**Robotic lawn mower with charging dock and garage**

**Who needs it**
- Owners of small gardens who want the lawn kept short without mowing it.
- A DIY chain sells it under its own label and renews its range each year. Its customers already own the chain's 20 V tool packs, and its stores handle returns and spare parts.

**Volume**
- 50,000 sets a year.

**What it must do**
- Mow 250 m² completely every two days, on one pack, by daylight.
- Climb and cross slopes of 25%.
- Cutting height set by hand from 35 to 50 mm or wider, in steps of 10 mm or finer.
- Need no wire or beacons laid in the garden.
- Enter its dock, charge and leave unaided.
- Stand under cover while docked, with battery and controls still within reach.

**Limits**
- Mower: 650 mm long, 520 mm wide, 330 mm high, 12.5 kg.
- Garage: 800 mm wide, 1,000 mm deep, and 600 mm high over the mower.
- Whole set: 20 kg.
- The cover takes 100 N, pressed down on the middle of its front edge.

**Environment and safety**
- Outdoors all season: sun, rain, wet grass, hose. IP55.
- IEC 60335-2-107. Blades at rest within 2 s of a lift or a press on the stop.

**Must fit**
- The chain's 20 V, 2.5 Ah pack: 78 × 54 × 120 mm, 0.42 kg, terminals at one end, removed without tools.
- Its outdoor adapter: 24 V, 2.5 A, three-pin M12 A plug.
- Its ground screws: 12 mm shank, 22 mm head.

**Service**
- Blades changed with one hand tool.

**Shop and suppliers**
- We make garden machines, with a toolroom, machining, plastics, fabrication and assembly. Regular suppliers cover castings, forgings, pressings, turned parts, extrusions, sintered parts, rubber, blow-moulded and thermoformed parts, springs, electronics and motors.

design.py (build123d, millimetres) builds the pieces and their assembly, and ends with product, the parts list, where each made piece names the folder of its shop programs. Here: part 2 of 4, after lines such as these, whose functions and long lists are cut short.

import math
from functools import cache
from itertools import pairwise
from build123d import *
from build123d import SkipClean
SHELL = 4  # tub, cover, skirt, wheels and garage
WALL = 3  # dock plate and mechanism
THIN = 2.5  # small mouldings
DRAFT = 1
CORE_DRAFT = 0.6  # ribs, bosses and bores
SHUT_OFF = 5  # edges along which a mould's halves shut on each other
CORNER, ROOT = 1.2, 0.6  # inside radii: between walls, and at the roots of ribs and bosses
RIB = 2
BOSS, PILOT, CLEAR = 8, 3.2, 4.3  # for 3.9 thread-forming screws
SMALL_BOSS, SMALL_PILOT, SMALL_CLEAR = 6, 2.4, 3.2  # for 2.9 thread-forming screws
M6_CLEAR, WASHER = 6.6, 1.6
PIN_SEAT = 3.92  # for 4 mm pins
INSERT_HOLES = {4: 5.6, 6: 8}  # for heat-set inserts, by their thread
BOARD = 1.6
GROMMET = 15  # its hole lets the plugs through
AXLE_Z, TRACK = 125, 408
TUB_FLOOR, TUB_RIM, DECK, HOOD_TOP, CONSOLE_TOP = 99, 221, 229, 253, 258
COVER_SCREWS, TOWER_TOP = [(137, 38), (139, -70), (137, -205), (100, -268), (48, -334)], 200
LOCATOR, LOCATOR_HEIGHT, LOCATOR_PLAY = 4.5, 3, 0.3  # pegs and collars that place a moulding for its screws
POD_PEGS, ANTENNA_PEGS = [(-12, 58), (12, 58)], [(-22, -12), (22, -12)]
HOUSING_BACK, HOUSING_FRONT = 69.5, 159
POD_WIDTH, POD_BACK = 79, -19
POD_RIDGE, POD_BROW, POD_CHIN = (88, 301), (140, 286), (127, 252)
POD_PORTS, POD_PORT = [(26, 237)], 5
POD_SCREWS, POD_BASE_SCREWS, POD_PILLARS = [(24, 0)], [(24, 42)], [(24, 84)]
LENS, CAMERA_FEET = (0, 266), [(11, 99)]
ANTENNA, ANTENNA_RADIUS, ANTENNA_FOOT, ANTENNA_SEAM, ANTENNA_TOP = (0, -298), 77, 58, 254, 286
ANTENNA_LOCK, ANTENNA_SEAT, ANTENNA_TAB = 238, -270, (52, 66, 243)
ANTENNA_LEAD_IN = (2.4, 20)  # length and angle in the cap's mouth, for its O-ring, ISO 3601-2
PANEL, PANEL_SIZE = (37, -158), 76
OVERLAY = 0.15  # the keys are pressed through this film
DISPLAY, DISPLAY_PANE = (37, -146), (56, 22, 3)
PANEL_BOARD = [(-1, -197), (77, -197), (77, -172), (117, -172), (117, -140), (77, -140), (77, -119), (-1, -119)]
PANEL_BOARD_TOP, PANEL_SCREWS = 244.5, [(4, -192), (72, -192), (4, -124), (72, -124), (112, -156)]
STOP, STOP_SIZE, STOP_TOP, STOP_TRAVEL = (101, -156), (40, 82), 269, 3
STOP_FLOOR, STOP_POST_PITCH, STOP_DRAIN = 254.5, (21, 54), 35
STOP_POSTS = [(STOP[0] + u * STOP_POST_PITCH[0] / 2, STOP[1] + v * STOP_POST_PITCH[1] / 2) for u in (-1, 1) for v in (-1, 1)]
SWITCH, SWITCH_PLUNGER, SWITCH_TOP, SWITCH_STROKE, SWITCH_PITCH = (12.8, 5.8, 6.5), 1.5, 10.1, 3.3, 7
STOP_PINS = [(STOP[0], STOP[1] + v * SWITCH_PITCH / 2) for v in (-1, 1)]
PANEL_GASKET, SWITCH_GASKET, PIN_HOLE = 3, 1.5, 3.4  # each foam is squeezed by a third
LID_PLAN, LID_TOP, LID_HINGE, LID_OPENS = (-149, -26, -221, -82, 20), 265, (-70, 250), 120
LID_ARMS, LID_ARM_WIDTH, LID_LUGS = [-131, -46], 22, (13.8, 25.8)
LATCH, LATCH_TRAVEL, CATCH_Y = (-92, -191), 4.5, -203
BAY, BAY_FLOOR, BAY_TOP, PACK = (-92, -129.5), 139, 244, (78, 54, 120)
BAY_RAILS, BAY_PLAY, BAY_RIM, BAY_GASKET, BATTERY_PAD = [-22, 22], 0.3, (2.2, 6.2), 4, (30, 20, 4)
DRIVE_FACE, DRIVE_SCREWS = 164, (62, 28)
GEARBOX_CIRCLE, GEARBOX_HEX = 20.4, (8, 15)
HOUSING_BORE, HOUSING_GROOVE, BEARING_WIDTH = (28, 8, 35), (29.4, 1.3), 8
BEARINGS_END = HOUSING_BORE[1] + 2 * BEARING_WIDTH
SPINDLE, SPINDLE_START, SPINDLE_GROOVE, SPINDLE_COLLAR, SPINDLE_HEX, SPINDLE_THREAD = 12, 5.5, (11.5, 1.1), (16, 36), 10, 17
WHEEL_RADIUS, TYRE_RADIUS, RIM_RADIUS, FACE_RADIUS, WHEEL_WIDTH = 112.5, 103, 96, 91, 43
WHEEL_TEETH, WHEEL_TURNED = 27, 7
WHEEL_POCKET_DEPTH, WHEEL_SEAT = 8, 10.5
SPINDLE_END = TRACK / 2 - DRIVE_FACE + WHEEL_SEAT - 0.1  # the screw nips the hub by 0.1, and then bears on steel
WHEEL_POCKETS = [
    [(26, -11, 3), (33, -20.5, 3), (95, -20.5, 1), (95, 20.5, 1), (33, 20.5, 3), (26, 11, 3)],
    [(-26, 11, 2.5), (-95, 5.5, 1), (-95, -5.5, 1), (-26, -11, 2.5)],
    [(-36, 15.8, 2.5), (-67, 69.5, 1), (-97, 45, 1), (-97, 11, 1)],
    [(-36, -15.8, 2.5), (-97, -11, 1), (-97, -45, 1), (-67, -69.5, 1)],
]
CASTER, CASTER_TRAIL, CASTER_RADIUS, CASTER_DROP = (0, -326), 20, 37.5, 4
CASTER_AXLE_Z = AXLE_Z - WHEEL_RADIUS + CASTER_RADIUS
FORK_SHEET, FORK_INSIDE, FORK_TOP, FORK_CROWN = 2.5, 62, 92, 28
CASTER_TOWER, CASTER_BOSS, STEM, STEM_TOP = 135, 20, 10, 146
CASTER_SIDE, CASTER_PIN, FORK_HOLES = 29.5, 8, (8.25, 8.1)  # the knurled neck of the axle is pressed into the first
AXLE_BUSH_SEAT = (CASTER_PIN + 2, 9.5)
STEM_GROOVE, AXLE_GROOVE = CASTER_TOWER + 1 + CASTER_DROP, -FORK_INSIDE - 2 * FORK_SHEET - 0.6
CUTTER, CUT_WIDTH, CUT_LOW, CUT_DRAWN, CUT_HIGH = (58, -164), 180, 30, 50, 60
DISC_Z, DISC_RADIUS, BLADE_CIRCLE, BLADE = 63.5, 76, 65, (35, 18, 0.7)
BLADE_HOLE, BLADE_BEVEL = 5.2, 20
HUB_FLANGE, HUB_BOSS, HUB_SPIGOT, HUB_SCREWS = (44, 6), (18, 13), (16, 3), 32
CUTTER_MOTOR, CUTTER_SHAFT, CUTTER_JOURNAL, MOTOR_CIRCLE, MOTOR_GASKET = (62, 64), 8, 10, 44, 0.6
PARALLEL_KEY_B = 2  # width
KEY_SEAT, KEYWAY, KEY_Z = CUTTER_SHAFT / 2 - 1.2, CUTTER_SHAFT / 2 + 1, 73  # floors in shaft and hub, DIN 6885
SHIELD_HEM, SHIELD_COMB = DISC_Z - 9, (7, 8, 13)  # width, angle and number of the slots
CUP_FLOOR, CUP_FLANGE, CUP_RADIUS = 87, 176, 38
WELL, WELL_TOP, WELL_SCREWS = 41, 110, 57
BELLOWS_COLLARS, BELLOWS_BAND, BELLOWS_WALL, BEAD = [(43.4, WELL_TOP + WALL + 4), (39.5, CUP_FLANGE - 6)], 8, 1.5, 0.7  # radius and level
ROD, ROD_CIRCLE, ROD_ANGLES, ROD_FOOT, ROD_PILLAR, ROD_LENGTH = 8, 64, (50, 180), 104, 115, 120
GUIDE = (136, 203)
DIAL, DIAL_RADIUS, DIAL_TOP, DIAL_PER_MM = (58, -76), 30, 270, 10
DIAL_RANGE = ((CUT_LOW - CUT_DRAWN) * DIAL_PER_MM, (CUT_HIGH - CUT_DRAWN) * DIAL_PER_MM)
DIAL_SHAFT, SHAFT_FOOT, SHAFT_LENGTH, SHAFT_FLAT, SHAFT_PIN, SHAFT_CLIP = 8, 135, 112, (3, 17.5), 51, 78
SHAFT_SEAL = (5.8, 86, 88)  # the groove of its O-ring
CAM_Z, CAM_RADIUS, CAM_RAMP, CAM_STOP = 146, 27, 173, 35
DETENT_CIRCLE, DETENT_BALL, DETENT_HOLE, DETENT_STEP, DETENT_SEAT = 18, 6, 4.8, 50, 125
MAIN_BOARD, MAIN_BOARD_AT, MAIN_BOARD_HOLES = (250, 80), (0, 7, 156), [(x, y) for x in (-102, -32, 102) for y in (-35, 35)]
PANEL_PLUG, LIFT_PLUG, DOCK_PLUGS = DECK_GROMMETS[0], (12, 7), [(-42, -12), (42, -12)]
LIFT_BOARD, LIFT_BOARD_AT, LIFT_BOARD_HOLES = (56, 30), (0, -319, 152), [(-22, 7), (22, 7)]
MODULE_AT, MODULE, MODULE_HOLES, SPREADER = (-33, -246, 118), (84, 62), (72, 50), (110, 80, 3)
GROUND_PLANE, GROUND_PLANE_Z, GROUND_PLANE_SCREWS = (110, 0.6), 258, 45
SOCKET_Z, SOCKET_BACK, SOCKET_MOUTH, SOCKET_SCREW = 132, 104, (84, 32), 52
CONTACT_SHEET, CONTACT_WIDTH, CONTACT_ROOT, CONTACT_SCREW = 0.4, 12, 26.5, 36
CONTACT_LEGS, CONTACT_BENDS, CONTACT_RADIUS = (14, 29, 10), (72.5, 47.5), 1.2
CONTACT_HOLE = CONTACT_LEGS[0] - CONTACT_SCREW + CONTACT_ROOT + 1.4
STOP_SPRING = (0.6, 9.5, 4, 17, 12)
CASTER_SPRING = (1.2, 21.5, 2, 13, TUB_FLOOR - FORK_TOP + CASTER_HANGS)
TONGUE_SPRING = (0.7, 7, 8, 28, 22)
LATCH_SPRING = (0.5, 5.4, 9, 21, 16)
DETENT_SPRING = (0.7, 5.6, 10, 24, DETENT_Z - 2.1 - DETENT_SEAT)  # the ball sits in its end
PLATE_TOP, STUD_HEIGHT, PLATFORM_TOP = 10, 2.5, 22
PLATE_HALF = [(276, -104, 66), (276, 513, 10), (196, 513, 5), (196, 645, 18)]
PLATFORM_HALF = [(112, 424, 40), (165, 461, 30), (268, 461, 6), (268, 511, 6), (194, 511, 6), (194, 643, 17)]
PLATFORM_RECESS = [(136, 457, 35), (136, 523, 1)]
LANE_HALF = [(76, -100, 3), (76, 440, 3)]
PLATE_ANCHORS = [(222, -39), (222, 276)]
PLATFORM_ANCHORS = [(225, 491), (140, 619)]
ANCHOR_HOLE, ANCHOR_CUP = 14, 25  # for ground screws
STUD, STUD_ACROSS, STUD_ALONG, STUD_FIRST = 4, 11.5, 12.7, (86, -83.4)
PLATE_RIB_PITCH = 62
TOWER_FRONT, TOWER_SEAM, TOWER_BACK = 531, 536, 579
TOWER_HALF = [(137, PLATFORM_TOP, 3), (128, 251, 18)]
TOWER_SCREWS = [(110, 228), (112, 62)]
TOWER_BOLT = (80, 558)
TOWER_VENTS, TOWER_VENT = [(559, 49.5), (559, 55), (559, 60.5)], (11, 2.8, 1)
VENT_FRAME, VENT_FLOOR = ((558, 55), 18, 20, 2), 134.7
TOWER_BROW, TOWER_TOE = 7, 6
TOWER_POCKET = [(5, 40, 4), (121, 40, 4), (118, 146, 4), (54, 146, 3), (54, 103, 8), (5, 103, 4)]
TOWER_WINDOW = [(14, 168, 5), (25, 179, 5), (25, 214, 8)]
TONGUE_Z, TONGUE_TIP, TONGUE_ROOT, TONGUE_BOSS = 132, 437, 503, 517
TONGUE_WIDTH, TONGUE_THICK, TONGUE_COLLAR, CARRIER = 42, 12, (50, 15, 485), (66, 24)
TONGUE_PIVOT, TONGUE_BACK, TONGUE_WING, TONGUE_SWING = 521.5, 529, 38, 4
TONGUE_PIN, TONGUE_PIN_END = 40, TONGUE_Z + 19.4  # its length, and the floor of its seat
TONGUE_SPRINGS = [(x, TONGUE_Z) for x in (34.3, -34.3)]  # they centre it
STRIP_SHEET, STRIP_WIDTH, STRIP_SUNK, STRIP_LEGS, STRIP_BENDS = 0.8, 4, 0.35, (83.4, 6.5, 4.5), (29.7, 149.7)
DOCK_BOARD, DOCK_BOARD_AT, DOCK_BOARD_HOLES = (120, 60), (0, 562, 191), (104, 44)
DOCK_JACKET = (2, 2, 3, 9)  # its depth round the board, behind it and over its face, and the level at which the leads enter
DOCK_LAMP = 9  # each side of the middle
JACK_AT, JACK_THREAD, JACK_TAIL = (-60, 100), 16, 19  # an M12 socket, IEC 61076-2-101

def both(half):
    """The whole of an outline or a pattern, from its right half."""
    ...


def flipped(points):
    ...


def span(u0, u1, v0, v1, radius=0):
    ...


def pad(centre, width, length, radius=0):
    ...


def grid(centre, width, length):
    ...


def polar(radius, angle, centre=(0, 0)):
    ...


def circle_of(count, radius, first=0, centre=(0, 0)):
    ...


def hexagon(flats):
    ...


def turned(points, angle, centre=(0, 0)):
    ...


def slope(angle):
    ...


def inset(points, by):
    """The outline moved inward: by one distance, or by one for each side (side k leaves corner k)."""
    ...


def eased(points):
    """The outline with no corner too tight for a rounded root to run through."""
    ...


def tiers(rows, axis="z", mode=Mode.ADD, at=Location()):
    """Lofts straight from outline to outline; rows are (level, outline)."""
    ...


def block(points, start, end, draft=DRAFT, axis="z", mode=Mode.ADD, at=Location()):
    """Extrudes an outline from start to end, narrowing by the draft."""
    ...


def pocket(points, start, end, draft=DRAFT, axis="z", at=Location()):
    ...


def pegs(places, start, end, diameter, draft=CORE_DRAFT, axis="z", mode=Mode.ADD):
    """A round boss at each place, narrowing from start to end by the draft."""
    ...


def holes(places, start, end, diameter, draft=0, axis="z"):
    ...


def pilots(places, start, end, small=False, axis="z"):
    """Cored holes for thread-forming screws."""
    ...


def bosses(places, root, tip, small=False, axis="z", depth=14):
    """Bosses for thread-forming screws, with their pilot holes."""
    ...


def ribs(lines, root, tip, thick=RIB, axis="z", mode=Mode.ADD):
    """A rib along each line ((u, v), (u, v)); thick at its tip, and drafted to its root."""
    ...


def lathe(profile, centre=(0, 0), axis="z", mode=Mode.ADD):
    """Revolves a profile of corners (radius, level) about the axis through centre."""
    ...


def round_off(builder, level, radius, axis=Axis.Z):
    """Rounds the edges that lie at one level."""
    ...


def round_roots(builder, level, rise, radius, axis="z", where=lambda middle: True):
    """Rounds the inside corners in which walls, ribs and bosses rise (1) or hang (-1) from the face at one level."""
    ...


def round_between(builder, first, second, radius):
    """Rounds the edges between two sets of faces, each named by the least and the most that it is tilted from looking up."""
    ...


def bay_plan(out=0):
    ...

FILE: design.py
def pod_form(wall):
    (ry, rz), (by, bz) = POD_RIDGE, POD_BROW
    rise, fall = (rz - HOOD_TOP) / (ry - POD_BACK), (rz - bz) / (by - ry)
    above = [(-40, HOOD_TOP - 21 * rise - wall * 1.1, 0), (ry, rz - wall * 1.1, 4), (160, rz - (160 - ry) * fall - wall * 1.1, 0), (160, 350, 0), (-40, 350, 0)]
    with BuildPart() as form:
        block(inset(span(-POD_WIDTH / 2, POD_WIDTH / 2, POD_BACK, 155), wall), DECK, 310, CORE_DRAFT)
        pocket(above, -60, 60, 0, "x")
        fillet(form.edges().filter_by(lambda e: abs(e.center().X) > 30 and min((e @ 0).Z, (e @ 1).Z) > DECK + 5 and abs((e % 0.5).Y) > 0.5), 7 - wall)
        if wall == THIN:
            fillet([edge for edge in form.faces().sort_by(Axis.Y)[0].edges() if edge.center().Z > DECK + 5], CORNER)
        back = Location((0, POD_BACK, HOOD_TOP), (math.degrees(math.atan(rise)), 0, 0)) * Pos(0, 0, -wall)
        pocket(inset(span(-29, 29, 8, 108, 5), -wall * 0.5), 1, -2, 35, at=back)
    return form.part


def make_pod_shell():
    with BuildPart() as posts:
        pegs(both(POD_SCREWS), DECK, 300, BOSS, -CORE_DRAFT)
        pegs(both(POD_PILLARS), 280, 310, BOSS, -CORE_DRAFT)
        add(pod_form(1.2), mode=Mode.INTERSECT)
    with BuildPart() as shell:
        add(pod_form(0))
        add(pod_form(THIN), mode=Mode.SUBTRACT)
        pocket([(84, DECK), (118, 244), POD_CHIN, (POD_BROW[0] + 6, POD_BROW[1] + 17), (200, 303), (200, DECK)], -60, 60, 0, "x")
        add(posts.part)
        pilots(both(POD_SCREWS), DECK, DECK + 26)
        pilots(both(POD_PILLARS), 280, 295)
    return shell.part


def pod_base_form(wall):
    profile = [(25 - wall, DECK + wall), (108 - wall * 0.7, DECK + wall), (116 - wall, 245), (123 - wall, 252.5), (135 - wall, 290), (30 - wall, 290)]
    with BuildPart() as form:
        block(profile, -50, 50, 0, "x")
        block(span(-35.6 + wall, 35.6 - wall, 0, 200), DECK, 290, -CORE_DRAFT, mode=Mode.INTERSECT)
    return form.part


def make_pod_base():
    floor = DECK + THIN
    with BuildPart() as base:
        add(pod_base_form(0))
        add(pod_base_form(THIN), mode=Mode.SUBTRACT)
        pocket([(20, 238), (95, 248), (126, 276), (130, 300), (20, 300)], -50, 50, 0, "x")
        pocket(both([(31, 284), (50, 260), (50, 300)]), 110, 150, 0, "y")
        holes([LENS], 120, 140, 15, axis="y")
        holes(both(POD_PORTS), 106, 120, POD_PORT, axis="y")
        pegs(both(POD_BASE_SCREWS), DECK + 15, floor, BOSS, -CORE_DRAFT)
        pilots(both(POD_BASE_SCREWS), DECK, DECK + 13)
        holes(POD_PEGS, DECK, floor, LOCATOR + LOCATOR_PLAY)
        pegs(both(POD_PILLARS), 280, floor, 13, -CORE_DRAFT)
        holes(both(POD_PILLARS), 280 - THIN, DECK - 1, 8.6, -CORE_DRAFT)
        holes(both(POD_PILLARS), 280, 280 - THIN, CLEAR)
        bosses(both(CAMERA_FEET), floor, LENS[1] - 16, True, depth=18)
    return base.part


def make_antenna_base():
    foot, seam, floor, r = ANTENNA_FOOT, ANTENNA_SEAM, DECK + THIN, GROMMET / 2
    eye = [(r + 5.5, floor), (r + 5, floor + 1.5), (r - 1, floor + 1.5), (r - 0.9, DECK + 1.5), (r + 3.2, DECK + 1.5), (r + 3.4, DECK)]  # squeezes the grommet's flange by a quarter
    cap_screws = circle_of(4, 62, 45)
    with BuildPart() as posts:
        pegs(cap_screws, seam + 2, 246, 10, -DRAFT)
        lathe([(foot - 1, 245.6), (75.5, seam - 1), (75.5, 240), (foot - 1, 240)], mode=Mode.SUBTRACT)
    with BuildPart() as base:
        lathe([*eye, (foot - 0.3, DECK), (foot, 245, CORNER), (75.5, seam - 2), (75.6, seam), (70, seam, ROOT), (69.9, seam + 6), (68.2, seam + 6), (68, seam - 2.4, CORNER), (foot - THIN, 246.6), (foot - THIN - 0.3, floor, CORNER)])
        add(posts.part)
        holes(cap_screws, seam - 0.5, 240, 6.4, -DRAFT)
        holes(cap_screws, seam + 2, seam - 0.5, SMALL_CLEAR)
        pegs(circle_of(3, 35, 90), DECK + 15, floor, BOSS, -CORE_DRAFT)
        pilots(circle_of(3, 35, 90), DECK, DECK + 13)
        bosses(circle_of(3, GROUND_PLANE_SCREWS, 30), floor, GROUND_PLANE_Z, True, depth=24)
        round_roots(base, floor, 1, ROOT)
        pegs(ANTENNA_PEGS, floor + LOCATOR_HEIGHT, floor, LOCATOR + 5, -CORE_DRAFT)
        holes(ANTENNA_PEGS, DECK, DECK + LOCATOR_HEIGHT + 0.5, LOCATOR + LOCATOR_PLAY, CORE_DRAFT)
        block(span(-3, 3, 1.8 - foot, 10 - foot), floor, ANTENNA_LOCK + 4)
        holes([(0, ANTENNA_LOCK)], -foot, 8.2 - foot, SMALL_PILOT, axis="y")
        holes([(0, ANTENNA_LOCK)], -foot, 1 - foot, 6, axis="y")
    return base.part


def make_antenna_cap():
    r, seam, top = ANTENNA_RADIUS, ANTENNA_SEAM, ANTENNA_TOP
    bore, (lead_in, angle) = r - 4.3, ANTENNA_LEAD_IN
    with BuildPart() as cap:
        lathe([(bore, seam + lead_in, 1), (bore + lead_in * slope(angle), seam), (r, seam), (r - 1, top - 10, 2.5), (52, top - 3.5, 100), (20, top, 150), (0, top), (0, top - THIN), (20, top - THIN, 150), (52, top - 6, 100), (r - 4.7, top - 12, 1)])
        ribs([(polar(70.4, a), polar(r - 3, a)) for a in range(0, 360, 30)], top - 10.5, seam + 3.7, 1.5)  # they keep the ring down
        bosses(circle_of(4, 62, 45), top - 8, seam + 2, True, depth=19)
    return cap.part


def make_ground_plane():
    with BuildPart() as plane:
        pegs([(0, 0)], 0, GROUND_PLANE[1], GROUND_PLANE[0], 0)
        holes(circle_of(3, GROUND_PLANE_SCREWS, 30), 0, 1, SMALL_CLEAR)
        holes([(0, 0)], 0, 1, 8)
    return plane.part


# Battery lid and controls


def lid_form(wall):
    plan, knee = inset(span(*LID_PLAN), wall), LID_TOP - 10 - wall * 0.4
    with BuildPart() as form:
        tiers([(DECK + 0.6 - wall, plan), (knee, inset(plan, 0.6)), (LID_TOP - wall * 1.2, inset(plan, 10 - wall * 0.75))])
        if wall:
            round_off(form, knee, 2 * CORNER)
            round_off(form, LID_TOP - wall * 1.2, CORNER)
    return form.part


def lid_arm(x, wall):
    (y, z), half = LID_HINGE, LID_ARM_WIDTH / 2 - wall
    with BuildPart() as arm:
        block(span(x - half, x + half, y - 27 + wall, y + 5.5 - wall), z - 5 - wall, LID_TOP - 2.4 - wall, CORE_DRAFT)
        pocket([(y - 24, z + 15.5 - wall), (y + 8, z + 3 - wall), (y + 8, 280), (y - 24, 280)], x - 20, x + 20, 0, "x")
        if wall:
            round_between(arm, (0, 30), (85, 95), CORNER)
    return arm.part


def make_battery_lid():
    x, y, under, tip = LATCH[0], -152, LID_TOP - WALL, BAY_TOP + 0.7 * BAY_GASKET
    with BuildPart() as ring:  # presses the bay's gasket
        block(bay_plan(BAY_RIM[1] - 0.8), tip, under + 0.5, -CORE_DRAFT)
        pocket(bay_plan(BAY_RIM[0] + 0.8), tip, under + 0.5, CORE_DRAFT)
    with BuildPart() as lid:
        add(lid_form(0))
        add([lid_arm(arm, 0) for arm in LID_ARMS])
        add([lid_form(THIN), *[lid_arm(arm, THIN) for arm in LID_ARMS]], mode=Mode.SUBTRACT)
        holes([LID_HINGE], -160, -20, 4.2, axis="x")
        for arm in LID_ARMS:
            pocket(pad((arm, LID_PLAN[3] - 2), LID_ARM_WIDTH + 1, 12), LID_HINGE[1] - 5, DECK, -SHUT_OFF)
        pocket(pad((x, y), 32, 52, 4), LID_TOP, LID_TOP - 1, 0)
        for corner in grid((0, 0), 28, 48):
            pocket(turned(span(0, 27, -3.5, 3.5, 3), math.degrees(math.atan2(corner[1] * 0.55, corner[0])), (x + corner[0], y + corner[1])), LID_TOP, LID_TOP - 1, 0)
        pocket(pad((x, LATCH[1] + LATCH_TRAVEL / 2), 12.4, 7.2 + LATCH_TRAVEL, 1), LID_TOP, under, 0)
        pocket(pad((x + 24, LATCH[1] - 1), 1.2, 10), LID_TOP, LID_TOP - 0.5, 0)
        add(ring.part)
        seat = LATCH[1] + 12 + LATCH_SPRING[4]  # channel for the latch spring
        ribs([((x + side * 4, seat - 10), (x + side * 4, seat + 2)) for side in (1, -1)] + [((x - 4, seat + 1), (x + 4, seat + 1))], under, under - 5.7, 1.9)
        round_roots(lid, under, -1, ROOT)
    return lid.part


def make_battery_pad():
    """Squeezed by a quarter, it holds the pack down on its terminal"""
    with BuildPart() as foam:
        block(pad((0, 0), *BATTERY_PAD[:2], 3), 0, BATTERY_PAD[2], 0)
    return foam.part


def make_latch():
    plan = pad((0, 0), 29, 19, 5)
    with BuildPart() as latch:
        block(plan, 0.1, 4.2, 8)
        round_off(latch, 4.2, 1.2)
        block(pad((0, 0), 12, 7, 1), 0.1, -3.2, DRAFT)
        pegs([(0, 0)], -3.2, -5.7, SMALL_BOSS, DRAFT)
        pilots([(0, 0)], -5.7, 2.4, True)
        for side in (1, -1):
            pocket(pad((side * 9.5, 0), 5, 13, 1), 0.1, 2)
    return latch.part


def make_latch_bolt():
    profile = [(-14.7, -9), (-14.7, -10), (-11.7, -13), (-6.6, -13), (-5.9, -5.9), (9.4, -5.9), (10, -12), (23.5, -12), (23.5, -9), (12.1, -9), (12, -3.2), (-8.4, -3.2), (-8.5, -9)]
    with BuildPart() as bolt:
        block(profile, -7, 7, 0, "x")
        block(span(-7, 7, -30, 30), -13, -3, DRAFT, mode=Mode.INTERSECT)
        pegs([(0, 0)], -5.9, -8.2, 10, 3)
        holes([(0, 0)], -3.2, -5.7, SMALL_BOSS + 0.2, DRAFT)
        holes([(0, 0)], -5.7, -8.2, SMALL_CLEAR)
    return bolt.part


def make_stop_button():
    plan, hem, under = pad(STOP, *STOP_SIZE, 15), STOP_FLOOR + STOP_TRAVEL, STOP_TOP - THIN
    with BuildPart() as button:
        tiers([(hem, plan), (STOP_TOP - 3.5, inset(plan, 0.4)), (STOP_TOP, inset(plan, 4))])
        tiers([(hem, inset(plan, 2)), (under - 2, inset(plan, 2.3)), (under, inset(plan, 4.5))], mode=Mode.SUBTRACT)
        pegs(STOP_POSTS, STOP_FLOOR - THIN, under, 6.8, -CORE_DRAFT)
        pilots(STOP_POSTS, STOP_FLOOR - THIN, under - 0.5, True)
        # its pins lie amid the four posts: pressed at any edge, it sinks there by 1 or more
        ribs([((STOP[0], STOP[1] - 8), (STOP[0], STOP[1] + 8))], under, hem + 2.5, 1.8)
        pegs(STOP_PINS, PANEL_BOARD_TOP + SWITCH_TOP + 0.1, under, PIN_HOLE - 1.2, -CORE_DRAFT)
    return button.part


def overlay_window():
    return inset(pad((DISPLAY[0] - PANEL[0], DISPLAY[1] - PANEL[1]), *DISPLAY_PANE), 2)


def make_panel_overlay():
    with BuildPart() as film:
        block(pad((0, 0), PANEL_SIZE, PANEL_SIZE, 12), 0, OVERLAY, 0)
        pocket(overlay_window(), 0, OVERLAY, 0)
    return film.part


def make_display_pane():
    with BuildPart() as pane:
        block(inset(pad((0, 0), *DISPLAY_PANE), 0.2), 0, 1, 0)
    return pane.part


def make_dial():
    r, hem, flat = DIAL_RADIUS, HOOD_TOP - 2.5, SHAFT_FOOT + SHAFT_LENGTH
    with BuildPart() as grip:
        block(pad((0, 0), 56, 18, 8), HOOD_TOP + 1, DIAL_TOP + 2, 3)
        pegs([(0, DIAL_TOP - 130)], -20, 20, 260, 0, "y", Mode.INTERSECT)
        fillet(grip.faces().sort_by(Axis.Z)[-1].edges(), 2)
    with BuildPart() as dial:
        lathe([(r - 2, hem), (r, hem), (r - 0.2, HOOD_TOP + 1.5, 1), (20, HOOD_TOP + 3), (0, HOOD_TOP + 3), (0, HOOD_TOP + 0.6), (20, HOOD_TOP + 0.6), (r - 2.2, HOOD_TOP - 0.6)])
        add(grip.part)
        fillet([edge for edge in dial.edges(Select.NEW) if abs((edge @ 0.5).Y) < 9], 1)
        pocket(pad((0, 0), 51, 12, 5), hem, DIAL_TOP - 4.2, 3)
        round_roots(dial, DIAL_TOP - 4.2, -1, CORNER)
        pegs([(0, 0)], flat - SHAFT_FLAT[1], DIAL_TOP - 4, 12.2, -CORE_DRAFT)
        holes([(0, 0)], flat - SHAFT_FLAT[1], DIAL_TOP - WALL, DIAL_SHAFT - 0.08, CORE_DRAFT)
        block(span(SHAFT_FLAT[0] + SHAFT_FLAT[1] * slope(CORE_DRAFT), 4.4, -3.3, 3.3), flat - SHAFT_FLAT[1], DIAL_TOP - WALL, -CORE_DRAFT)
        pocket([(23, 0), (18, 2.5), (18, -2.5)], DIAL_TOP, DIAL_TOP - 2.4, 0)  # pointer
    return dial.part


def make_dial_shaft():
    r = DIAL_SHAFT / 2
    tip = r - (SHAFT_FLAT[1] - 0.6) * slope(CORE_DRAFT)  # tapered like the dial's bore, and knurled
    with BuildPart() as shaft:
        lathe([(0, 0), (r - 0.6, 0), (r, 0.6), (r, SHAFT_CLIP), (3, SHAFT_CLIP), (3, SHAFT_CLIP + 0.8), (r, SHAFT_CLIP + 0.8), (r, SHAFT_LENGTH - SHAFT_FLAT[1]), (tip, SHAFT_LENGTH - 0.6), (tip - 0.6, SHAFT_LENGTH), (0, SHAFT_LENGTH)])
        lathe(span(SHAFT_SEAL[0] / 2, r + 1, *SHAFT_SEAL[1:]), mode=Mode.SUBTRACT)
        pocket(span(SHAFT_FLAT[0], r + 1, -r, r), SHAFT_LENGTH, SHAFT_LENGTH - SHAFT_FLAT[1], 0)
        holes([(0, SHAFT_PIN)], -r, r, 3, axis="x")  # for a grooved pin
    return shaft.part


def make_height_cam():
    rise, first, sweep = 1 / DIAL_PER_MM, 270 - DIAL_RANGE[1] - 15, DIAL_RANGE[1] - DIAL_RANGE[0] + 30
    top, slot = CAM_RAMP + (270 - first) * rise, SHAFT_FOOT + SHAFT_PIN
    half = (360 - DIAL_RANGE[1] + DIAL_RANGE[0]) / 2 - math.degrees(math.asin(3.56 / CAM_STOP))
    lug = 180 - (DIAL_RANGE[0] + DIAL_RANGE[1]) / 2
    with BuildPart() as cam:
        lathe([(CAM_RADIUS - 3.4, CAM_Z + WALL), (CAM_RADIUS + 0.4, CAM_Z + WALL), (CAM_RADIUS - 0.2, top + 2), (CAM_RADIUS - 2.8, top + 2)])
        rails = [Edge.make_spline([(*polar(r, first + sweep * k / 44), top - sweep * k / 44 * rise) for k in range(45)]) for r in (CAM_RADIUS - 5, CAM_RADIUS + 2)]
        extrude(Face.make_surface_from_curves(*rails), amount=60, dir=(0, 0, 1), mode=Mode.SUBTRACT)
        pocket([polar(15, first - 33), polar(40, first - 33), polar(40, first + 3), polar(15, first + 3)], CAM_Z + WALL, top + 3, -CORE_DRAFT)
        pegs([(0, 0)], CAM_Z, CAM_Z + WALL, 2 * CAM_RADIUS + 6, 0)
        block([polar(25, lug - half), polar(CAM_STOP + 1, lug - half), polar(CAM_STOP + 1, lug), polar(CAM_STOP + 1, lug + half), polar(25, lug + half)], CAM_Z, CAM_Z + WALL, 0)
        pegs([(0, 0)], slot + 4, CAM_Z + WALL, 16, -CORE_DRAFT)
        holes([(0, 0)], CAM_Z, slot + 4, DIAL_SHAFT + 0.1)
        pocket(span(-10, 10, -1.55, 1.55), slot - 1.5, slot + 4, -CORE_DRAFT)
        holes([polar(DETENT_CIRCLE, 90 - a) for a in range(DIAL_RANGE[0], DIAL_RANGE[1] + 1, DETENT_STEP)], CAM_Z, CAM_Z + WALL, DETENT_HOLE)
    return cam.part


# Cutter


def collar_seat(radius, level, way):
    """The profile of a seat for the bellows; the bead lies that way along z, and keeps the band on."""
    edge = level + way * BELLOWS_BAND / 2
    return [(radius, level - way * BELLOWS_BAND / 2), (radius, edge), (radius + BEAD, edge + way * 0.3), (radius + BEAD, edge + way * 0.8), (radius - 0.6, edge + way * 3)]

def make_motor_cup():
    r, floor, top = CUP_RADIUS, CUP_FLOOR, CUP_FLANGE + WALL
    flare, (guide, steady) = r + (CUP_FLANGE - floor) * slope(DRAFT), [polar(ROD_CIRCLE, a) for a in ROD_ANGLES]
    reach, seat = DIAL[1] - CUTTER[1] - CAM_RADIUS + 5, floor + THIN
    bore, toward, neck = CUTTER_JOURNAL / 2 + 1, sum(ROD_ANGLES) / 2 - 90, collar_seat(*BELLOWS_COLLARS[1], -1)
    with BuildPart() as cup:
        pegs([(0, 0)], CUP_FLANGE, top, 96, 0)
        for angle in ROD_ANGLES:
            block(turned([(20, -36), (ROD_CIRCLE + 10, -9, 8), (ROD_CIRCLE + 10, 9, 8), (20, 36)], angle), CUP_FLANGE, top, 0)
        lathe([(bore, floor + 1), (11, floor + 1), (11, floor - 6), (13.4, floor - 6), (13.5, floor, ROOT), (r, floor, CORNER + THIN), *neck[::-1], (neck[2][0], neck[0][1]), (neck[2][0], top), (0, top), (0, seat), (bore, seat)])
        holes([(0, 0)], seat, top, 2 * (r - THIN - 0.3), -DRAFT)
        round_roots(cup, seat, 1, CORNER)
        holes(circle_of(6, MOTOR_CIRCLE / 2), floor, seat, CLEAR)
        # one rod guides it, beside the finger; the other lies in a slot and keeps it from turning
        pegs([guide], GUIDE[0], CUP_FLANGE, 15, -CORE_DRAFT)
        round_roots(cup, CUP_FLANGE, -1, CORNER)
        pegs([guide], GUIDE[1], top, 15, -CORE_DRAFT)
        ribs([turned([(flare - 2.5, side * 13), (ROD_CIRCLE - 3, side * 5.5)], ROD_ANGLES[0]) for side in (1, -1)], top, GUIDE[1] - 8)
        holes([guide], *GUIDE, ROD + 2)
        block(turned(pad((0, 0), 15, 13, 6), toward, steady), top + 4, top, -CORE_DRAFT)
        pocket(turned(pad((0, 0), ROD + 2, ROD + 0.3, 4), toward, steady), CUP_FLANGE, top + 4, -CORE_DRAFT)
        # the finger that rides on the cam
        block(span(-2, 2, flare - 1, reach), CUP_FLANGE, top + 9, DRAFT)
        tiers([(CUP_FLANGE, span(-2, 2, reach - 9, reach)), (CAM_RAMP + 0.13, span(-0.5, 0.5, reach - 7, reach - 0.3))])
        round_roots(cup, top, 1, ROOT)
    return cup.part


def make_bellows_ring():
    """It takes the bellows' lower band on the bench, and then plugs into the tub's well."""
    (r, level), top, ears = BELLOWS_COLLARS[0], WELL_TOP + WALL, circle_of(3, WELL_SCREWS)
    seat, foot = collar_seat(r, level, 1), TUB_FLOOR + SHELL + 0.5
    with BuildPart() as ring:
        lathe([(WELL, foot), (r - 0.6, foot), (r - 0.03, foot + 0.8), (r + 0.03, WELL_TOP), (r + 5, WELL_TOP), (r + 5, top), *seat, (WELL - 0.25, seat[-1][1])])
        for angle in (0, 120, 240):
            block(turned([(r + 2, -9), (WELL_SCREWS + 4.5, -3.5, 3), (WELL_SCREWS + 4.5, 3.5, 3), (r + 2, 9)], angle), WELL_TOP, top, 0)
        holes(ears, top, WELL_TOP, SMALL_CLEAR, -DRAFT)
    return ring.part


def make_motor_gasket():
    with BuildPart() as gasket:
        pegs([(0, 0)], 0, MOTOR_GASKET, CUTTER_MOTOR[0], 0)  # the motor squeezes it by a sixth
        holes([(0, 0)], 0, MOTOR_GASKET, 24)
        holes(circle_of(6, MOTOR_CIRCLE / 2), 0, MOTOR_GASKET, CLEAR)
    return gasket.part


def make_shield():
    """Its rim rides with the cutter and reaches 8 below the blades; the grass comes in through a comb at the front."""
    r, top, (slot, pitch, count) = CUT_WIDTH / 2 + 8, CUP_FLOOR, SHIELD_COMB
    with BuildPart() as shield:
        lathe([(14, top), (45, top), (r - 0.5, top - 7, 4), (r, SHIELD_HEM), (r - THIN, SHIELD_HEM), (r - WALL, top - 9.2, 1.5), (45, top - THIN), (14, top - THIN)])
        holes(circle_of(3, MOTOR_CIRCLE / 2), top, top - THIN, 9.5)
        holes(circle_of(3, MOTOR_CIRCLE / 2, 60), top, top - THIN, CLEAR)
        angles = [90 + (k - (count - 1) / 2) * pitch for k in range(count)]
        for angle in angles:
            pocket(turned(span(r - 7, r + 4, -slot / 2, slot / 2), angle), SHIELD_HEM, DISC_Z + 6, SHUT_OFF)
        holes([(COVER_SCREWS[2][0] - CUTTER[0], COVER_SCREWS[2][1] - CUTTER[1])], top - 11, top, 8, -DRAFT)  # a driver reaches the cover's screw
    return shield.part


def make_disc():
    pivots = circle_of(3, BLADE_CIRCLE)
    with BuildPart() as disc:
        lathe([(HUB_SPIGOT[0] / 2 + 0.05, 0), (DISC_RADIUS, 0), (DISC_RADIUS - 0.2, 7), (DISC_RADIUS - 2.2, 7), (DISC_RADIUS - 2.4, WALL), (HUB_SPIGOT[0] / 2 + 0.05, WALL)])
        ribs([(polar(25, a), polar(DISC_RADIUS - 1.2, a)) for a in range(0, 360, 60)], WALL, 6.5, 1.8)
        pegs(pivots, 8, WALL, 11.5, -DRAFT)
        holes(pivots, 0, 8, INSERT_HOLES[4])
        holes(circle_of(3, HUB_SCREWS / 2, 30), 0, WALL, CLEAR)
    return disc.part


def make_disc_hub():
    bore, flange, boss, spigot = CUTTER_SHAFT / 2, HUB_FLANGE[0] / 2, HUB_BOSS[0] / 2, HUB_SPIGOT[0] / 2
    with BuildPart() as hub:
        lathe([(bore, -HUB_SPIGOT[1]), (spigot - 0.5, -HUB_SPIGOT[1]), (spigot, 0.5 - HUB_SPIGOT[1]), (spigot, 0), (flange, 0), (flange, HUB_FLANGE[1] - 0.5), (flange - 0.5, HUB_FLANGE[1]), (boss, HUB_FLANGE[1]), (boss, HUB_BOSS[1] - 0.5), (boss - 0.5, HUB_BOSS[1]), (bore + 0.4, HUB_BOSS[1]), (bore, HUB_BOSS[1] - 0.4)])
        holes(circle_of(3, HUB_SCREWS / 2, 30), 0, HUB_FLANGE[1], 4)
        pocket(span(0, KEYWAY, -PARALLEL_KEY_B / 2, PARALLEL_KEY_B / 2), -HUB_SPIGOT[1], HUB_BOSS[1], 0)
    return hub.part


def blade_plan():
    tip = round(math.sqrt(CUT_WIDTH**2 - BLADE[1] ** 2) / 2 - BLADE_CIRCLE, 1)
    return span(tip - BLADE[0], tip, -BLADE[1] / 2, BLADE[1] / 2, 0.6)


def make_blade():
    with BuildPart() as blade:
        block(blade_plan(), 0, BLADE[2], 0)
        holes([(0, 0)], 0, 1, BLADE_HOLE)
        for side in (1, -1):
            edge = side * BLADE[1] / 2
            pocket([(edge, 0), (edge - side / slope(BLADE_BEVEL), 1), (edge + side, 1)], -BLADE[0], BLADE[0], 0, "x")
    return blade.part


# Wheels


def wheel_pockets(wall):
    """The twelve pockets between the spokes, or with a wall their backs."""
    face = WHEEL_WIDTH / 2
    floor = face - WHEEL_POCKET_DEPTH - wall
    with BuildPart() as pockets:
        add([block(turned(inset(plan, -wall * 1.05), a), face, floor, 20, mode=Mode.PRIVATE) for plan in WHEEL_POCKETS for a in (0, 120, 240)])
        lathe([(0, face + 1), (87 + wall * 0.5, face + 1), (62 - wall * 0.6, floor - 1), (0, floor - 1)], mode=Mode.INTERSECT)
    return pockets.part


def wheel_rim():
    face = WHEEL_WIDTH / 2
    return [(RIM_RADIUS, -face), (RIM_RADIUS - 0.6, face - WALL), (FACE_RADIUS, face - WALL), (FACE_RADIUS - 0.1, face)]


def make_wheel():
    face, hub_end = WHEEL_WIDTH / 2, DRIVE_FACE + SPINDLE_COLLAR[1] - TRACK / 2
    with BuildPart() as wheel:
        lathe([*wheel_rim(), (0, face), (0, face - SHELL), (FACE_RADIUS - 3, face - SHELL), (FACE_RADIUS - 2, face - 6.5), (RIM_RADIUS - 4.6, face - 6.5), (RIM_RADIUS - SHELL, -face)])
        add(wheel_pockets(WALL))
        pegs([(0, 0)], face - 1, WHEEL_SEAT - THIN, 43.6, 5)
        pegs([(0, 0)], hub_end, WHEEL_SEAT, 17, -DRAFT)
        ribs([(polar(7, a), polar(RIM_RADIUS - 1.8, a)) for a in range(0, 360, 60)], face - 1, hub_end + 1, RIB)
        lathe([*wheel_rim()[1:], (RIM_RADIUS, face)], mode=Mode.SUBTRACT)
        add(wheel_pockets(0), mode=Mode.SUBTRACT)
        holes([(0, 0)], face, WHEEL_SEAT, 39, 5)
        lathe([(12.6, WHEEL_SEAT), (14.8, WHEEL_SEAT), (14.7, WHEEL_SEAT + 6), (14.3, WHEEL_SEAT + 6.6), (12.8, WHEEL_SEAT + 6.6)])
        pocket(hexagon(SPINDLE_HEX + 0.1), WHEEL_SEAT, hub_end, 0)
        tiers([(hub_end, hexagon(SPINDLE_HEX + 0.9)), (hub_end + 0.8, hexagon(SPINDLE_HEX + 0.1))], mode=Mode.SUBTRACT)
    return wheel.part


def make_tyre():
    face, teeth = WHEEL_WIDTH / 2, []
    tooth = [(TYRE_RADIUS - 3.5, -4.6, 0), (WHEEL_RADIUS, -1.6, 0.8), (WHEEL_RADIUS, 1.6, 0.8), (TYRE_RADIUS - 3.5, 4.6, 0)]
    with BuildPart() as tyre:
        lathe([*wheel_rim(), (TYRE_RADIUS - 1.5, face), (TYRE_RADIUS - 0.4, face - 3), (TYRE_RADIUS, 0), (TYRE_RADIUS - 0.4, 3 - face), (TYRE_RADIUS - 1.5, -face)])
        for side, first in ((1, -WHEEL_TURNED - 4), (-1, -WHEEL_TURNED - 4 + 180 / WHEEL_TEETH)):
            teeth += [block(turned(tooth, first + 360 * k / WHEEL_TEETH), 0, side * face, DRAFT, mode=Mode.PRIVATE) for k in range(WHEEL_TEETH)]
        add(teeth)
    return tyre.part


def make_hub_cap():
    top = WHEEL_WIDTH / 2 + 2
    with BuildPart() as cap:
        lathe([(15.1, WHEEL_SEAT), (17.2, WHEEL_SEAT), (16.8, top, 1.5), (0, top), (0, top - 2), (14.15, top - 2), (14.26, WHEEL_SEAT + 6), (14.35, WHEEL_SEAT + 1)])  # stretched 3 % over the wheel's collar
    return cap.part


def spindle_profile(stock=0):
    """The journal is k5; the collar takes the seal's lip, and the bearings and the wheel are drawn against it."""
    r, collar, shoulder, corner = SPINDLE / 2 + stock, SPINDLE_COLLAR[0] / 2 + stock, SPINDLE_COLLAR[1], SPINDLE_HEX / math.sqrt(3)
    journal = [(0, SPINDLE_START), (r - 0.4, SPINDLE_START), (r, SPINDLE_START + 0.4), (r, BEARINGS_END)]
    return [*journal, (collar, BEARINGS_END), (collar, shoulder - 1), (collar - 0.4, shoulder), (corner, shoulder), (corner, SPINDLE_END - 1), (corner - 1, SPINDLE_END), (0, SPINDLE_END)]


def make_spindle():
    """The gearbox's hexagon floats in its socket, so that only the torque passes between them."""
    groove, width = SPINDLE_GROOVE
    with BuildPart() as corners:
        pegs([(0, 0)], SPINDLE_COLLAR[1], SPINDLE_END, SPINDLE_COLLAR[0], 0)
        pocket(hexagon(SPINDLE_HEX), SPINDLE_COLLAR[1], SPINDLE_END, 0)
    with BuildPart() as spindle:
        lathe(spindle_profile())
        add(corners.part, mode=Mode.SUBTRACT)
        lathe(span(groove / 2, SPINDLE, HOUSING_BORE[1] - width, HOUSING_BORE[1]), mode=Mode.SUBTRACT)  # DIN 471
        pocket(hexagon(GEARBOX_HEX[0] + 0.15), SPINDLE_START, GEARBOX_HEX[1] + 1, 0)
        holes([(0, 0)], SPINDLE_END, SPINDLE_END - SPINDLE_THREAD, 6)
        holes([(0, 0)], SPINDLE_END, SPINDLE_END - SPINDLE_THREAD - 3, 5)
    return spindle.part


def make_bearing_housing():
    flange, (seat, floor, end) = 3.5, HOUSING_BORE
    with BuildPart() as housing:
        block(pad((0, 0), DRIVE_SCREWS[0] + 14, 50, 10), 0, flange, 2)
        ribs([(polar(16, a), polar(reach, a)) for a, reach in ((0, 34), (90, 23), (180, 34), (270, 23))], flange, 12)
        lathe([(18.8, -9), (20.7, -9), (21.2, -8), (21.45, 0), (18.08, 0), (18.35, -8.5)])
        pegs([(0, 0)], end, flange, 34, -1.2)
        lathe([(0, 0), (6.5, 0), (6.6, flange), (13.1, flange), (13.3, floor), (seat / 2, floor), (seat / 2, end - 0.5), (seat / 2 + 0.5, end), (0, end)], mode=Mode.SUBTRACT)  # H7 for two 6001 bearings, and a seal
        holes([(0, 0)], BEARINGS_END, BEARINGS_END + HOUSING_GROOVE[1], HOUSING_GROOVE[0])  # DIN 472
        holes(circle_of(3, GEARBOX_CIRCLE / 2), 0, flange, SMALL_CLEAR, -2)
        holes(grid((0, 0), *DRIVE_SCREWS), 0, flange, CLEAR, -2)
    return housing.part


def make_caster_shell():
    r, side = CASTER_RADIUS, CASTER_SIDE
    with BuildPart() as shell:
        Sphere(r)
        Sphere(r - WALL, mode=Mode.SUBTRACT)
        block(pad((0, 0), 80, 80), 0, side, 0, mode=Mode.INTERSECT)
        pegs([(0, 0)], side - WALL, side, 2 * math.sqrt(r**2 - side**2) - 1, 0)
        pegs([(0, 0)], 0, side, 15, -CORE_DRAFT)
        holes([(0, 0)], side, side - AXLE_BUSH_SEAT[1], AXLE_BUSH_SEAT[0])
        holes([(0, 0)], side - AXLE_BUSH_SEAT[1], 0, CASTER_PIN + 1, -CORE_DRAFT)
        pegs([(17, 0)], -4, side - WALL, 3.6, -CORE_DRAFT)  # a peg and a socket locate the halves
        pegs([(-17, 0)], 0, side - WALL, 7.5, -CORE_DRAFT)
        holes([(-17, 0)], 0, side - WALL - 0.5, 3.85, CORE_DRAFT)
    return shell.part


def fork_leg():
    """A leg of the fork from the side, below its bend."""
    top = FORK_TOP - 2 * FORK_SHEET
    return [(FORK_CROWN / 2, top, 0), (-FORK_CROWN / 2, top, 0), (-FORK_CROWN / 2 - 1, top - 6, 4), (-CASTER_TRAIL - 15, CASTER_AXLE_Z - 10, 8), (-CASTER_TRAIL + 8, CASTER_AXLE_Z - 10, 8), (FORK_CROWN / 2, top - 8, 4)]


def make_caster_fork():
    inner, top = FORK_INSIDE / 2, FORK_TOP - 2 * FORK_SHEET
    with BuildPart() as fork:
        block(both([(inner + FORK_SHEET, top - 1, 0), (inner + FORK_SHEET, FORK_TOP, 2 * FORK_SHEET)]), -FORK_CROWN / 2, FORK_CROWN / 2, 0, "y")
        pocket(both([(inner, top - 2, 0), (inner, FORK_TOP - FORK_SHEET, FORK_SHEET)]), -FORK_CROWN, FORK_CROWN, 0, "y")
        for side in (1, -1):
            block(fork_leg(), side * inner, side * (inner + FORK_SHEET), 0, "x")
            holes([(-CASTER_TRAIL, CASTER_AXLE_Z)], 0, side * 50, FORK_HOLES[side < 0], axis="x")
        holes([(0, 0)], top, FORK_TOP, STEM)
    return fork.part


def stem_profile():
    r, collar = STEM / 2 - 0.08, TUB_FLOOR - 1
    return [(0, FORK_TOP - FORK_SHEET), (r, FORK_TOP - FORK_SHEET), (r, FORK_TOP), (8, FORK_TOP), (8, collar), (r, collar), (r, STEM_TOP - 0.6), (r - 0.6, STEM_TOP), (0, STEM_TOP)]


def make_caster_stem():
    with BuildPart() as stem:
        lathe(stem_profile())
        lathe(span(4, 6, STEM_GROOVE, STEM_GROOVE + 1.1), mode=Mode.SUBTRACT)
    return stem.part


def axle_profile():
    end = -FORK_INSIDE - 2 * FORK_SHEET - 4
    r, neck = CASTER_PIN / 2 - 0.02, FORK_HOLES[0] / 2 + 0.04
    return [(0, end), (r - 0.6, end), (r, end + 0.6), (r, -FORK_SHEET), (neck, 0.5 - FORK_SHEET), (neck, 0), (6.5, 0), (6.5, 2.5), (0, 2.5)]


def make_caster_axle():
    with BuildPart() as axle:
        lathe(axle_profile())
        lathe(span(3.5, 5, AXLE_GROOVE - 1, AXLE_GROOVE), mode=Mode.SUBTRACT)
    return axle.part


# Charging and boards


def make_charge_socket():
    mouth, front = pad((0, SOCKET_Z), *SOCKET_MOUTH, 4), HOUSING_FRONT - SHELL
    back, ear = SOCKET_BACK - THIN, front - 12
    with BuildPart() as socket:
        tiers([(back, inset(mouth, -1.9)), (ear - THIN, inset(mouth, -2.4)), (front - 0.2, inset(mouth, -2.2))], "y")
        block(pad((0, SOCKET_Z), 2 * SOCKET_SCREW + 12, 14, 4), ear - THIN, ear, 0, "y")
        round_roots(socket, ear, 1, CORNER, "y")
        pocket(mouth, front, SOCKET_BACK, CORE_DRAFT, "y")
        round_roots(socket, SOCKET_BACK, 1, CORNER, "y")
        holes(both([(SOCKET_SCREW, SOCKET_Z)]), ear, ear - THIN, CLEAR, axis="y")
        pegs(both([(CONTACT_SCREW, SOCKET_Z)]), back + 12, SOCKET_BACK, SMALL_BOSS, -CORE_DRAFT, "y")
        round_roots(socket, SOCKET_BACK, 1, ROOT, "y")
        pilots(both([(CONTACT_SCREW, SOCKET_Z)]), back, back + 10.5, True, "y")
        for side in (1, -1):
            pocket(pad((side * (CONTACT_ROOT - 4), SOCKET_Z), 13, CONTACT_WIDTH + 1), back, SOCKET_BACK, 0, "y")
    return socket.part


def bent_strip(thick, width, legs, bends, radius):
    """Its first leg lies on z = 0 and runs toward +x into the first bend."""
    point, heading = Vector(0, thick / 2), 0
    with BuildPart() as strip:
        with BuildSketch(Plane.XZ):
            with BuildLine():
                for leg, bend in zip(legs, (*bends, 0)):
                    point = PolarLine(point, leg, heading) @ 1
                    if bend:
                        point = JernArc(point, polar(1, heading), radius + thick / 2, bend) @ 1
                        heading += bend
            trace(line_width=thick)
        extrude(amount=width / 2, both=True)
    return strip.part


def make_charge_contact():
    with BuildPart() as contact:
        add(bent_strip(CONTACT_SHEET, CONTACT_WIDTH, CONTACT_LEGS, CONTACT_BENDS, CONTACT_RADIUS))
        holes([(CONTACT_HOLE, 0)], -1, 1, SMALL_CLEAR)
    return contact.part


def board(plan, screws):
    with BuildPart() as bare:
        block(plan, 0, BOARD, 0)
        holes(screws, 0, BOARD, SMALL_CLEAR)
    return bare.part


def make_main_board():
    return board(pad((0, 0), *MAIN_BOARD), MAIN_BOARD_HOLES)


def make_panel_board():
    return board([(*p, 1) for p in PANEL_BOARD], PANEL_SCREWS)


def make_lift_board():
    return board(pad((0, 0), *LIFT_BOARD), LIFT_BOARD_HOLES)


def make_dock_board():
    return board(pad((0, 0), *DOCK_BOARD), grid((0, 0), *DOCK_BOARD_HOLES))


def make_dock_board_jacket():
    """Moulded round the board and its soldered leads; only the screws' seats, which carry no copper, stay bare. The heads of two 5 mm lamps, which aren't drawn, stand out of its face."""
    edge, back, cover, neck = DOCK_JACKET
    plan, face = pad((0, 0), DOCK_BOARD[0] + 2 * edge, DOCK_BOARD[1] + 2 * edge, 3), BOARD + cover
    with BuildPart() as jacket:
        block(plan, BOARD / 2, face)
        block(plan, BOARD / 2, -back)
        for at in DOCK_PLUGS:
            block(pad(at, 12, 12, 2), BOARD + 1, neck)
        pocket(pad((0, 0), *DOCK_BOARD), 0, BOARD, 0)
        for level in (face, -back):
            holes(grid((0, 0), *DOCK_BOARD_HOLES), level, BOARD / 2, 9, CORE_DRAFT)
    return jacket.part


def make_heat_spreader():
    with BuildPart() as spreader:
        block(pad((0, 0), *SPREADER[:2], 5), 0, SPREADER[2], 0)
        holes(grid((0, 0), *MODULE_HOLES), 0, SPREADER[2], SMALL_CLEAR)
    return spreader.part


def coil(spring):
    wire, outside, _, _, fitted = spring
    with BuildPart() as tube:
        lathe(span(outside / 2 - wire, outside / 2, 0, fitted))
    return tube.part


def make_stop_spring():
    return coil(STOP_SPRING)


def make_caster_spring():
    return coil(CASTER_SPRING)


def make_tongue_spring():
    return coil(TONGUE_SPRING)


def make_latch_spring():
    return coil(LATCH_SPRING)


def make_detent_spring():
    return coil(DETENT_SPRING)


# Dock


def plate_form(wall):
    """The dock plate's outside, or with a wall the room under it."""
    plan, platform, lane = (inset(both(half), wall) for half in (PLATE_HALF, PLATFORM_HALF, LANE_HALF))
    with BuildPart() as form:
        border = [16, 0.6, 0.6, 0.6, 0.6, 0.6, 16, 16]
        tiers([(-wall, plan), (4 - wall * 0.9, inset(plan, 0.2)), (PLATE_TOP - wall, inset(plan, border))])
        ramp = [17, 12, 10, 0.6, 0.6, 0.6, 0.6, 0.6, 10, 12, 17, 17]
        tiers([(5 - wall, platform), (PLATFORM_TOP - wall, inset(platform, ramp))])
        if not wall:
            pocket(both(PLATFORM_RECESS), PLATFORM_TOP, PLATFORM_TOP - 0.5, 30)
        tiers([(4.5 - wall, lane), (PLATE_TOP + STUD_HEIGHT - wall, inset(lane, [1, 1, 1, 24]))])
    return form.part


def plain_plate():
    anchors = both(PLATE_ANCHORS + PLATFORM_ANCHORS)
    bolts = both([TOWER_BOLT])
    with BuildPart() as room:
        add(plate_form(WALL))
        across = [((-290, y), (290, y)) for y in range(-70, 450, PLATE_RIB_PITCH)] + [((-190, y), (190, y)) for y in (535, 590)]
        along = [((x, -125), (x, 650)) for x in (-172, -108, -38, 38, 108, 172)]
        ribs(across + along, PLATFORM_TOP, -WALL - 1, 1.5, mode=Mode.SUBTRACT)
        holes(anchors, PLATFORM_TOP, -WALL - 1, ANCHOR_CUP + 2 * THIN, DRAFT)
    with BuildPart() as plate:
        add(plate_form(0))
        add(room.part, mode=Mode.SUBTRACT)
        holes(anchors, PLATFORM_TOP + 1, WALL, ANCHOR_CUP, DRAFT)
        holes(anchors, -1, WALL + 1, ANCHOR_HOLE)
        holes(bolts, 0, PLATFORM_TOP + 1, M6_CLEAR)
    return plate.part


def plate_studs():
    """The studs on which the wheels grip."""
    places = [(STUD_FIRST[0] + i * STUD_ACROSS, STUD_FIRST[1] + k * STUD_ALONG) for i in range(15) for k in range(44)]
    places = [(x, y) for x, y in places if all(math.dist((x, y), a) > 17 for a in PLATE_ANCHORS)]
    places = [(x, y) for x, y in places if y < min(max(420, 420 + (x - 100) * 0.66), 460) and math.hypot(max(x - 210, 0), min(y + 38, 0)) < 46.5]
    with BuildPart() as stud:
        block(pad((0, 0), STUD, STUD), PLATE_TOP, PLATE_TOP + STUD_HEIGHT, 18)
    return [Pos(*place) * stud.solid() for place in both(places)]


def make_dock_plate():
    plate, studs = plain_plate(), plate_studs()
    with SkipClean():
        return plate.fuse(*studs, glue=True)


def make_tower_front():
    plan, back = inset(both(TOWER_HALF), [0, 0, 0, 0.6]), TOWER_FRONT + THIN  # it hangs on the body, clear of the plate
    window, boss = both(TOWER_WINDOW), pad((0, TONGUE_Z), 84, 42, 5)
    swing, sole = math.radians(TONGUE_SWING), PLATFORM_TOP + 0.8
    stop = TONGUE_PIVOT + (TONGUE_BACK - 2 - TONGUE_PIVOT) * math.cos(swing) - (TONGUE_WING - 0.1) * math.sin(swing)
    with BuildPart() as toe:  # blends it into the plate
        block(span(-134, 134, sole, sole + 10), TOWER_FRONT + 1.5, TOWER_FRONT - TOWER_TOE, 2, "y")
        pocket([(TOWER_FRONT - 10, sole + 0.6), (TOWER_FRONT - 0.6, sole + 1.4, 5), (TOWER_FRONT + 0.4, sole + 12), (TOWER_FRONT - 10, sole + 12)], -140, 140, 0, "x")
    with BuildPart() as front:
        tiers([(TOWER_SEAM, plan), (TOWER_FRONT + 1.5, inset(plan, 0.1)), (TOWER_FRONT, inset(plan, 1.6))], "y")
        pocket(eased(inset(plan, THIN)), TOWER_SEAM + 1, back, axis="y")
        for recess in (TOWER_POCKET, flipped(TOWER_POCKET)):
            block(inset(recess, -THIN), back, back + 3, 5, "y")
            pocket(recess, TOWER_FRONT, TOWER_FRONT + 3, 15, "y")
        pocket(both([(118, 155, 4), (115, 241, 4)]), TOWER_FRONT, TOWER_FRONT + 0.6, 10, "y")
        block(inset(window, -THIN), back, back + 18, 3, "y")
        pocket(window, TOWER_FRONT, TOWER_FRONT + 18, 3, "y")
        tiers([(TOWER_FRONT, inset(window, -1.8)), (TOWER_FRONT + 1.9, inset(window, 0.2))], "y", Mode.SUBTRACT)
        top = TOWER_HALF[1][1]
        tiers([(TOWER_FRONT + 1.5, span(-111, 111, top - 9, top - 0.2)), (TOWER_FRONT - TOWER_BROW, span(-106, 106, top - 1.8, top - 0.6))], "y")
        add(toe.part)
        round_roots(front, TOWER_FRONT + 18, -1, CORNER, "y")
        holes(both([(DOCK_LAMP, DOCK_BOARD_AT[2])]), TOWER_FRONT, TOWER_BACK, 5.4, axis="y")
        block(boss, TOWER_FRONT, TONGUE_BOSS, 2, "y")
        pocket(inset(boss, THIN), back, TONGUE_BOSS + THIN, 2, "y")
        round_roots(front, TONGUE_BOSS + THIN, 1, CORNER, "y")
        round_roots(front, TOWER_FRONT, -1, CORNER, "y", lambda p: abs(p.Z - TONGUE_Z) < 25)
        round_roots(front, TOWER_FRONT + 3, -1, ROOT, "y")
        pocket(pad((0, TONGUE_Z), CARRIER[0] + 1.8, CARRIER[1] + 0.8, 1), TONGUE_BOSS, TONGUE_BOSS + THIN, 0, "y")
        for side in (1, -1):  # the tongue's bearings and stops
            block(pad((0, TONGUE_Z + side * (CARRIER[1] / 2 + 3.9)), 9, 6.8), TONGUE_BOSS + THIN, TONGUE_PIVOT + 4.5, CORE_DRAFT, "y")
            ribs([((side * (TONGUE_WING - 3), TONGUE_Z), (side * (TONGUE_WING + 2), TONGUE_Z))], TONGUE_BOSS + THIN, stop, axis="y")
        holes([(0, TONGUE_PIVOT)], TONGUE_Z - 25, TONGUE_PIN_END, PIN_SEAT)
        bosses(grid(DOCK_BOARD_AT[::2], *DOCK_BOARD_HOLES), back, DOCK_BOARD_AT[1] - BOARD, True, "y", 20)
        bosses(both(TOWER_SCREWS[:1]), back, TOWER_FRONT + 20, axis="y", depth=17)
        bosses(both(TOWER_SCREWS[1:]), back + 3, TOWER_FRONT + 20, axis="y")
        for level in (back, back + 3):
            round_roots(front, level, 1, ROOT, "y")
    return front.part


def make_tower_body():
    plan, seat = both(TOWER_HALF), TOWER_FRONT + 20
    with BuildPart() as body:
        tiers([(TOWER_SEAM, plan), (TOWER_BACK, inset(plan, [0.8, 6, 0.8, 0]))], "y")  # the sole is flat: a slide forms it
        round_off(body, TOWER_BACK, 2.5, Axis.Y)
        tiers([(TOWER_SEAM, eased(inset(plan, THIN))), (TOWER_BACK - THIN, eased(inset(plan, [THIN + 0.75, THIN + 5.7, THIN + 0.75, THIN + 0.5])))], "y", Mode.SUBTRACT)
        round_roots(body, TOWER_BACK - THIN, -1, CORNER, "y")
        pegs(both(TOWER_SCREWS), seat, TOWER_BACK - THIN, 13, -DRAFT, "y")
        holes(both(TOWER_SCREWS), seat + THIN, TOWER_BACK, 8.6, -DRAFT, "y")
        holes(both(TOWER_SCREWS), seat, TOWER_BACK, CLEAR, axis="y")
        ribs([((x + by, PLATFORM_TOP + 1.5), (x + by, 48)) for x, _ in both([TOWER_BOLT]) for by in (-12, 12)], TOWER_BACK - THIN + 0.5, TOWER_SEAM + 3, 1.5, "y")
        spring = TONGUE_BACK + TONGUE_SPRING[4]
        pegs(TONGUE_SPRINGS, spring, TOWER_BACK - THIN, 9, -DRAFT, "y")
        pegs(TONGUE_SPRINGS, spring, spring - 4, 5, 8, "y")
        round_roots(body, TOWER_BACK - THIN, -1, ROOT, "y")
        holes(TONGUE_SPRINGS, spring + THIN, TOWER_BACK, 4.6, -DRAFT, "y")
        holes([JACK_AT], seat, TOWER_BACK, JACK_THREAD + 0.2, axis="y")
        holes(both([TOWER_BOLT]), 0, PLATFORM_TOP + 6, M6_CLEAR)
        pocket(pad(*VENT_FRAME), 140, VENT_FLOOR, 0, "x")
        for at in TOWER_VENTS:
            pocket(pad(at, *TOWER_VENT), 140, 128, 0, "x")
    return body.part


def strip_place(side):
    """A strip's tail; from here it follows the tongue's draft."""
    tail = TONGUE_BACK + 3
    x = TONGUE_WIDTH / 2 - STRIP_SUNK + 0.03 + STRIP_SHEET + (tail - TONGUE_ROOT) * slope(CORE_DRAFT)
    return Pos(side * x, tail, TONGUE_Z) * Rot(0, 0, -side * CORE_DRAFT) * Location(Plane((0, 0, 0), x_dir=(0, -1, 0), z_dir=(-side, 0, 0)))
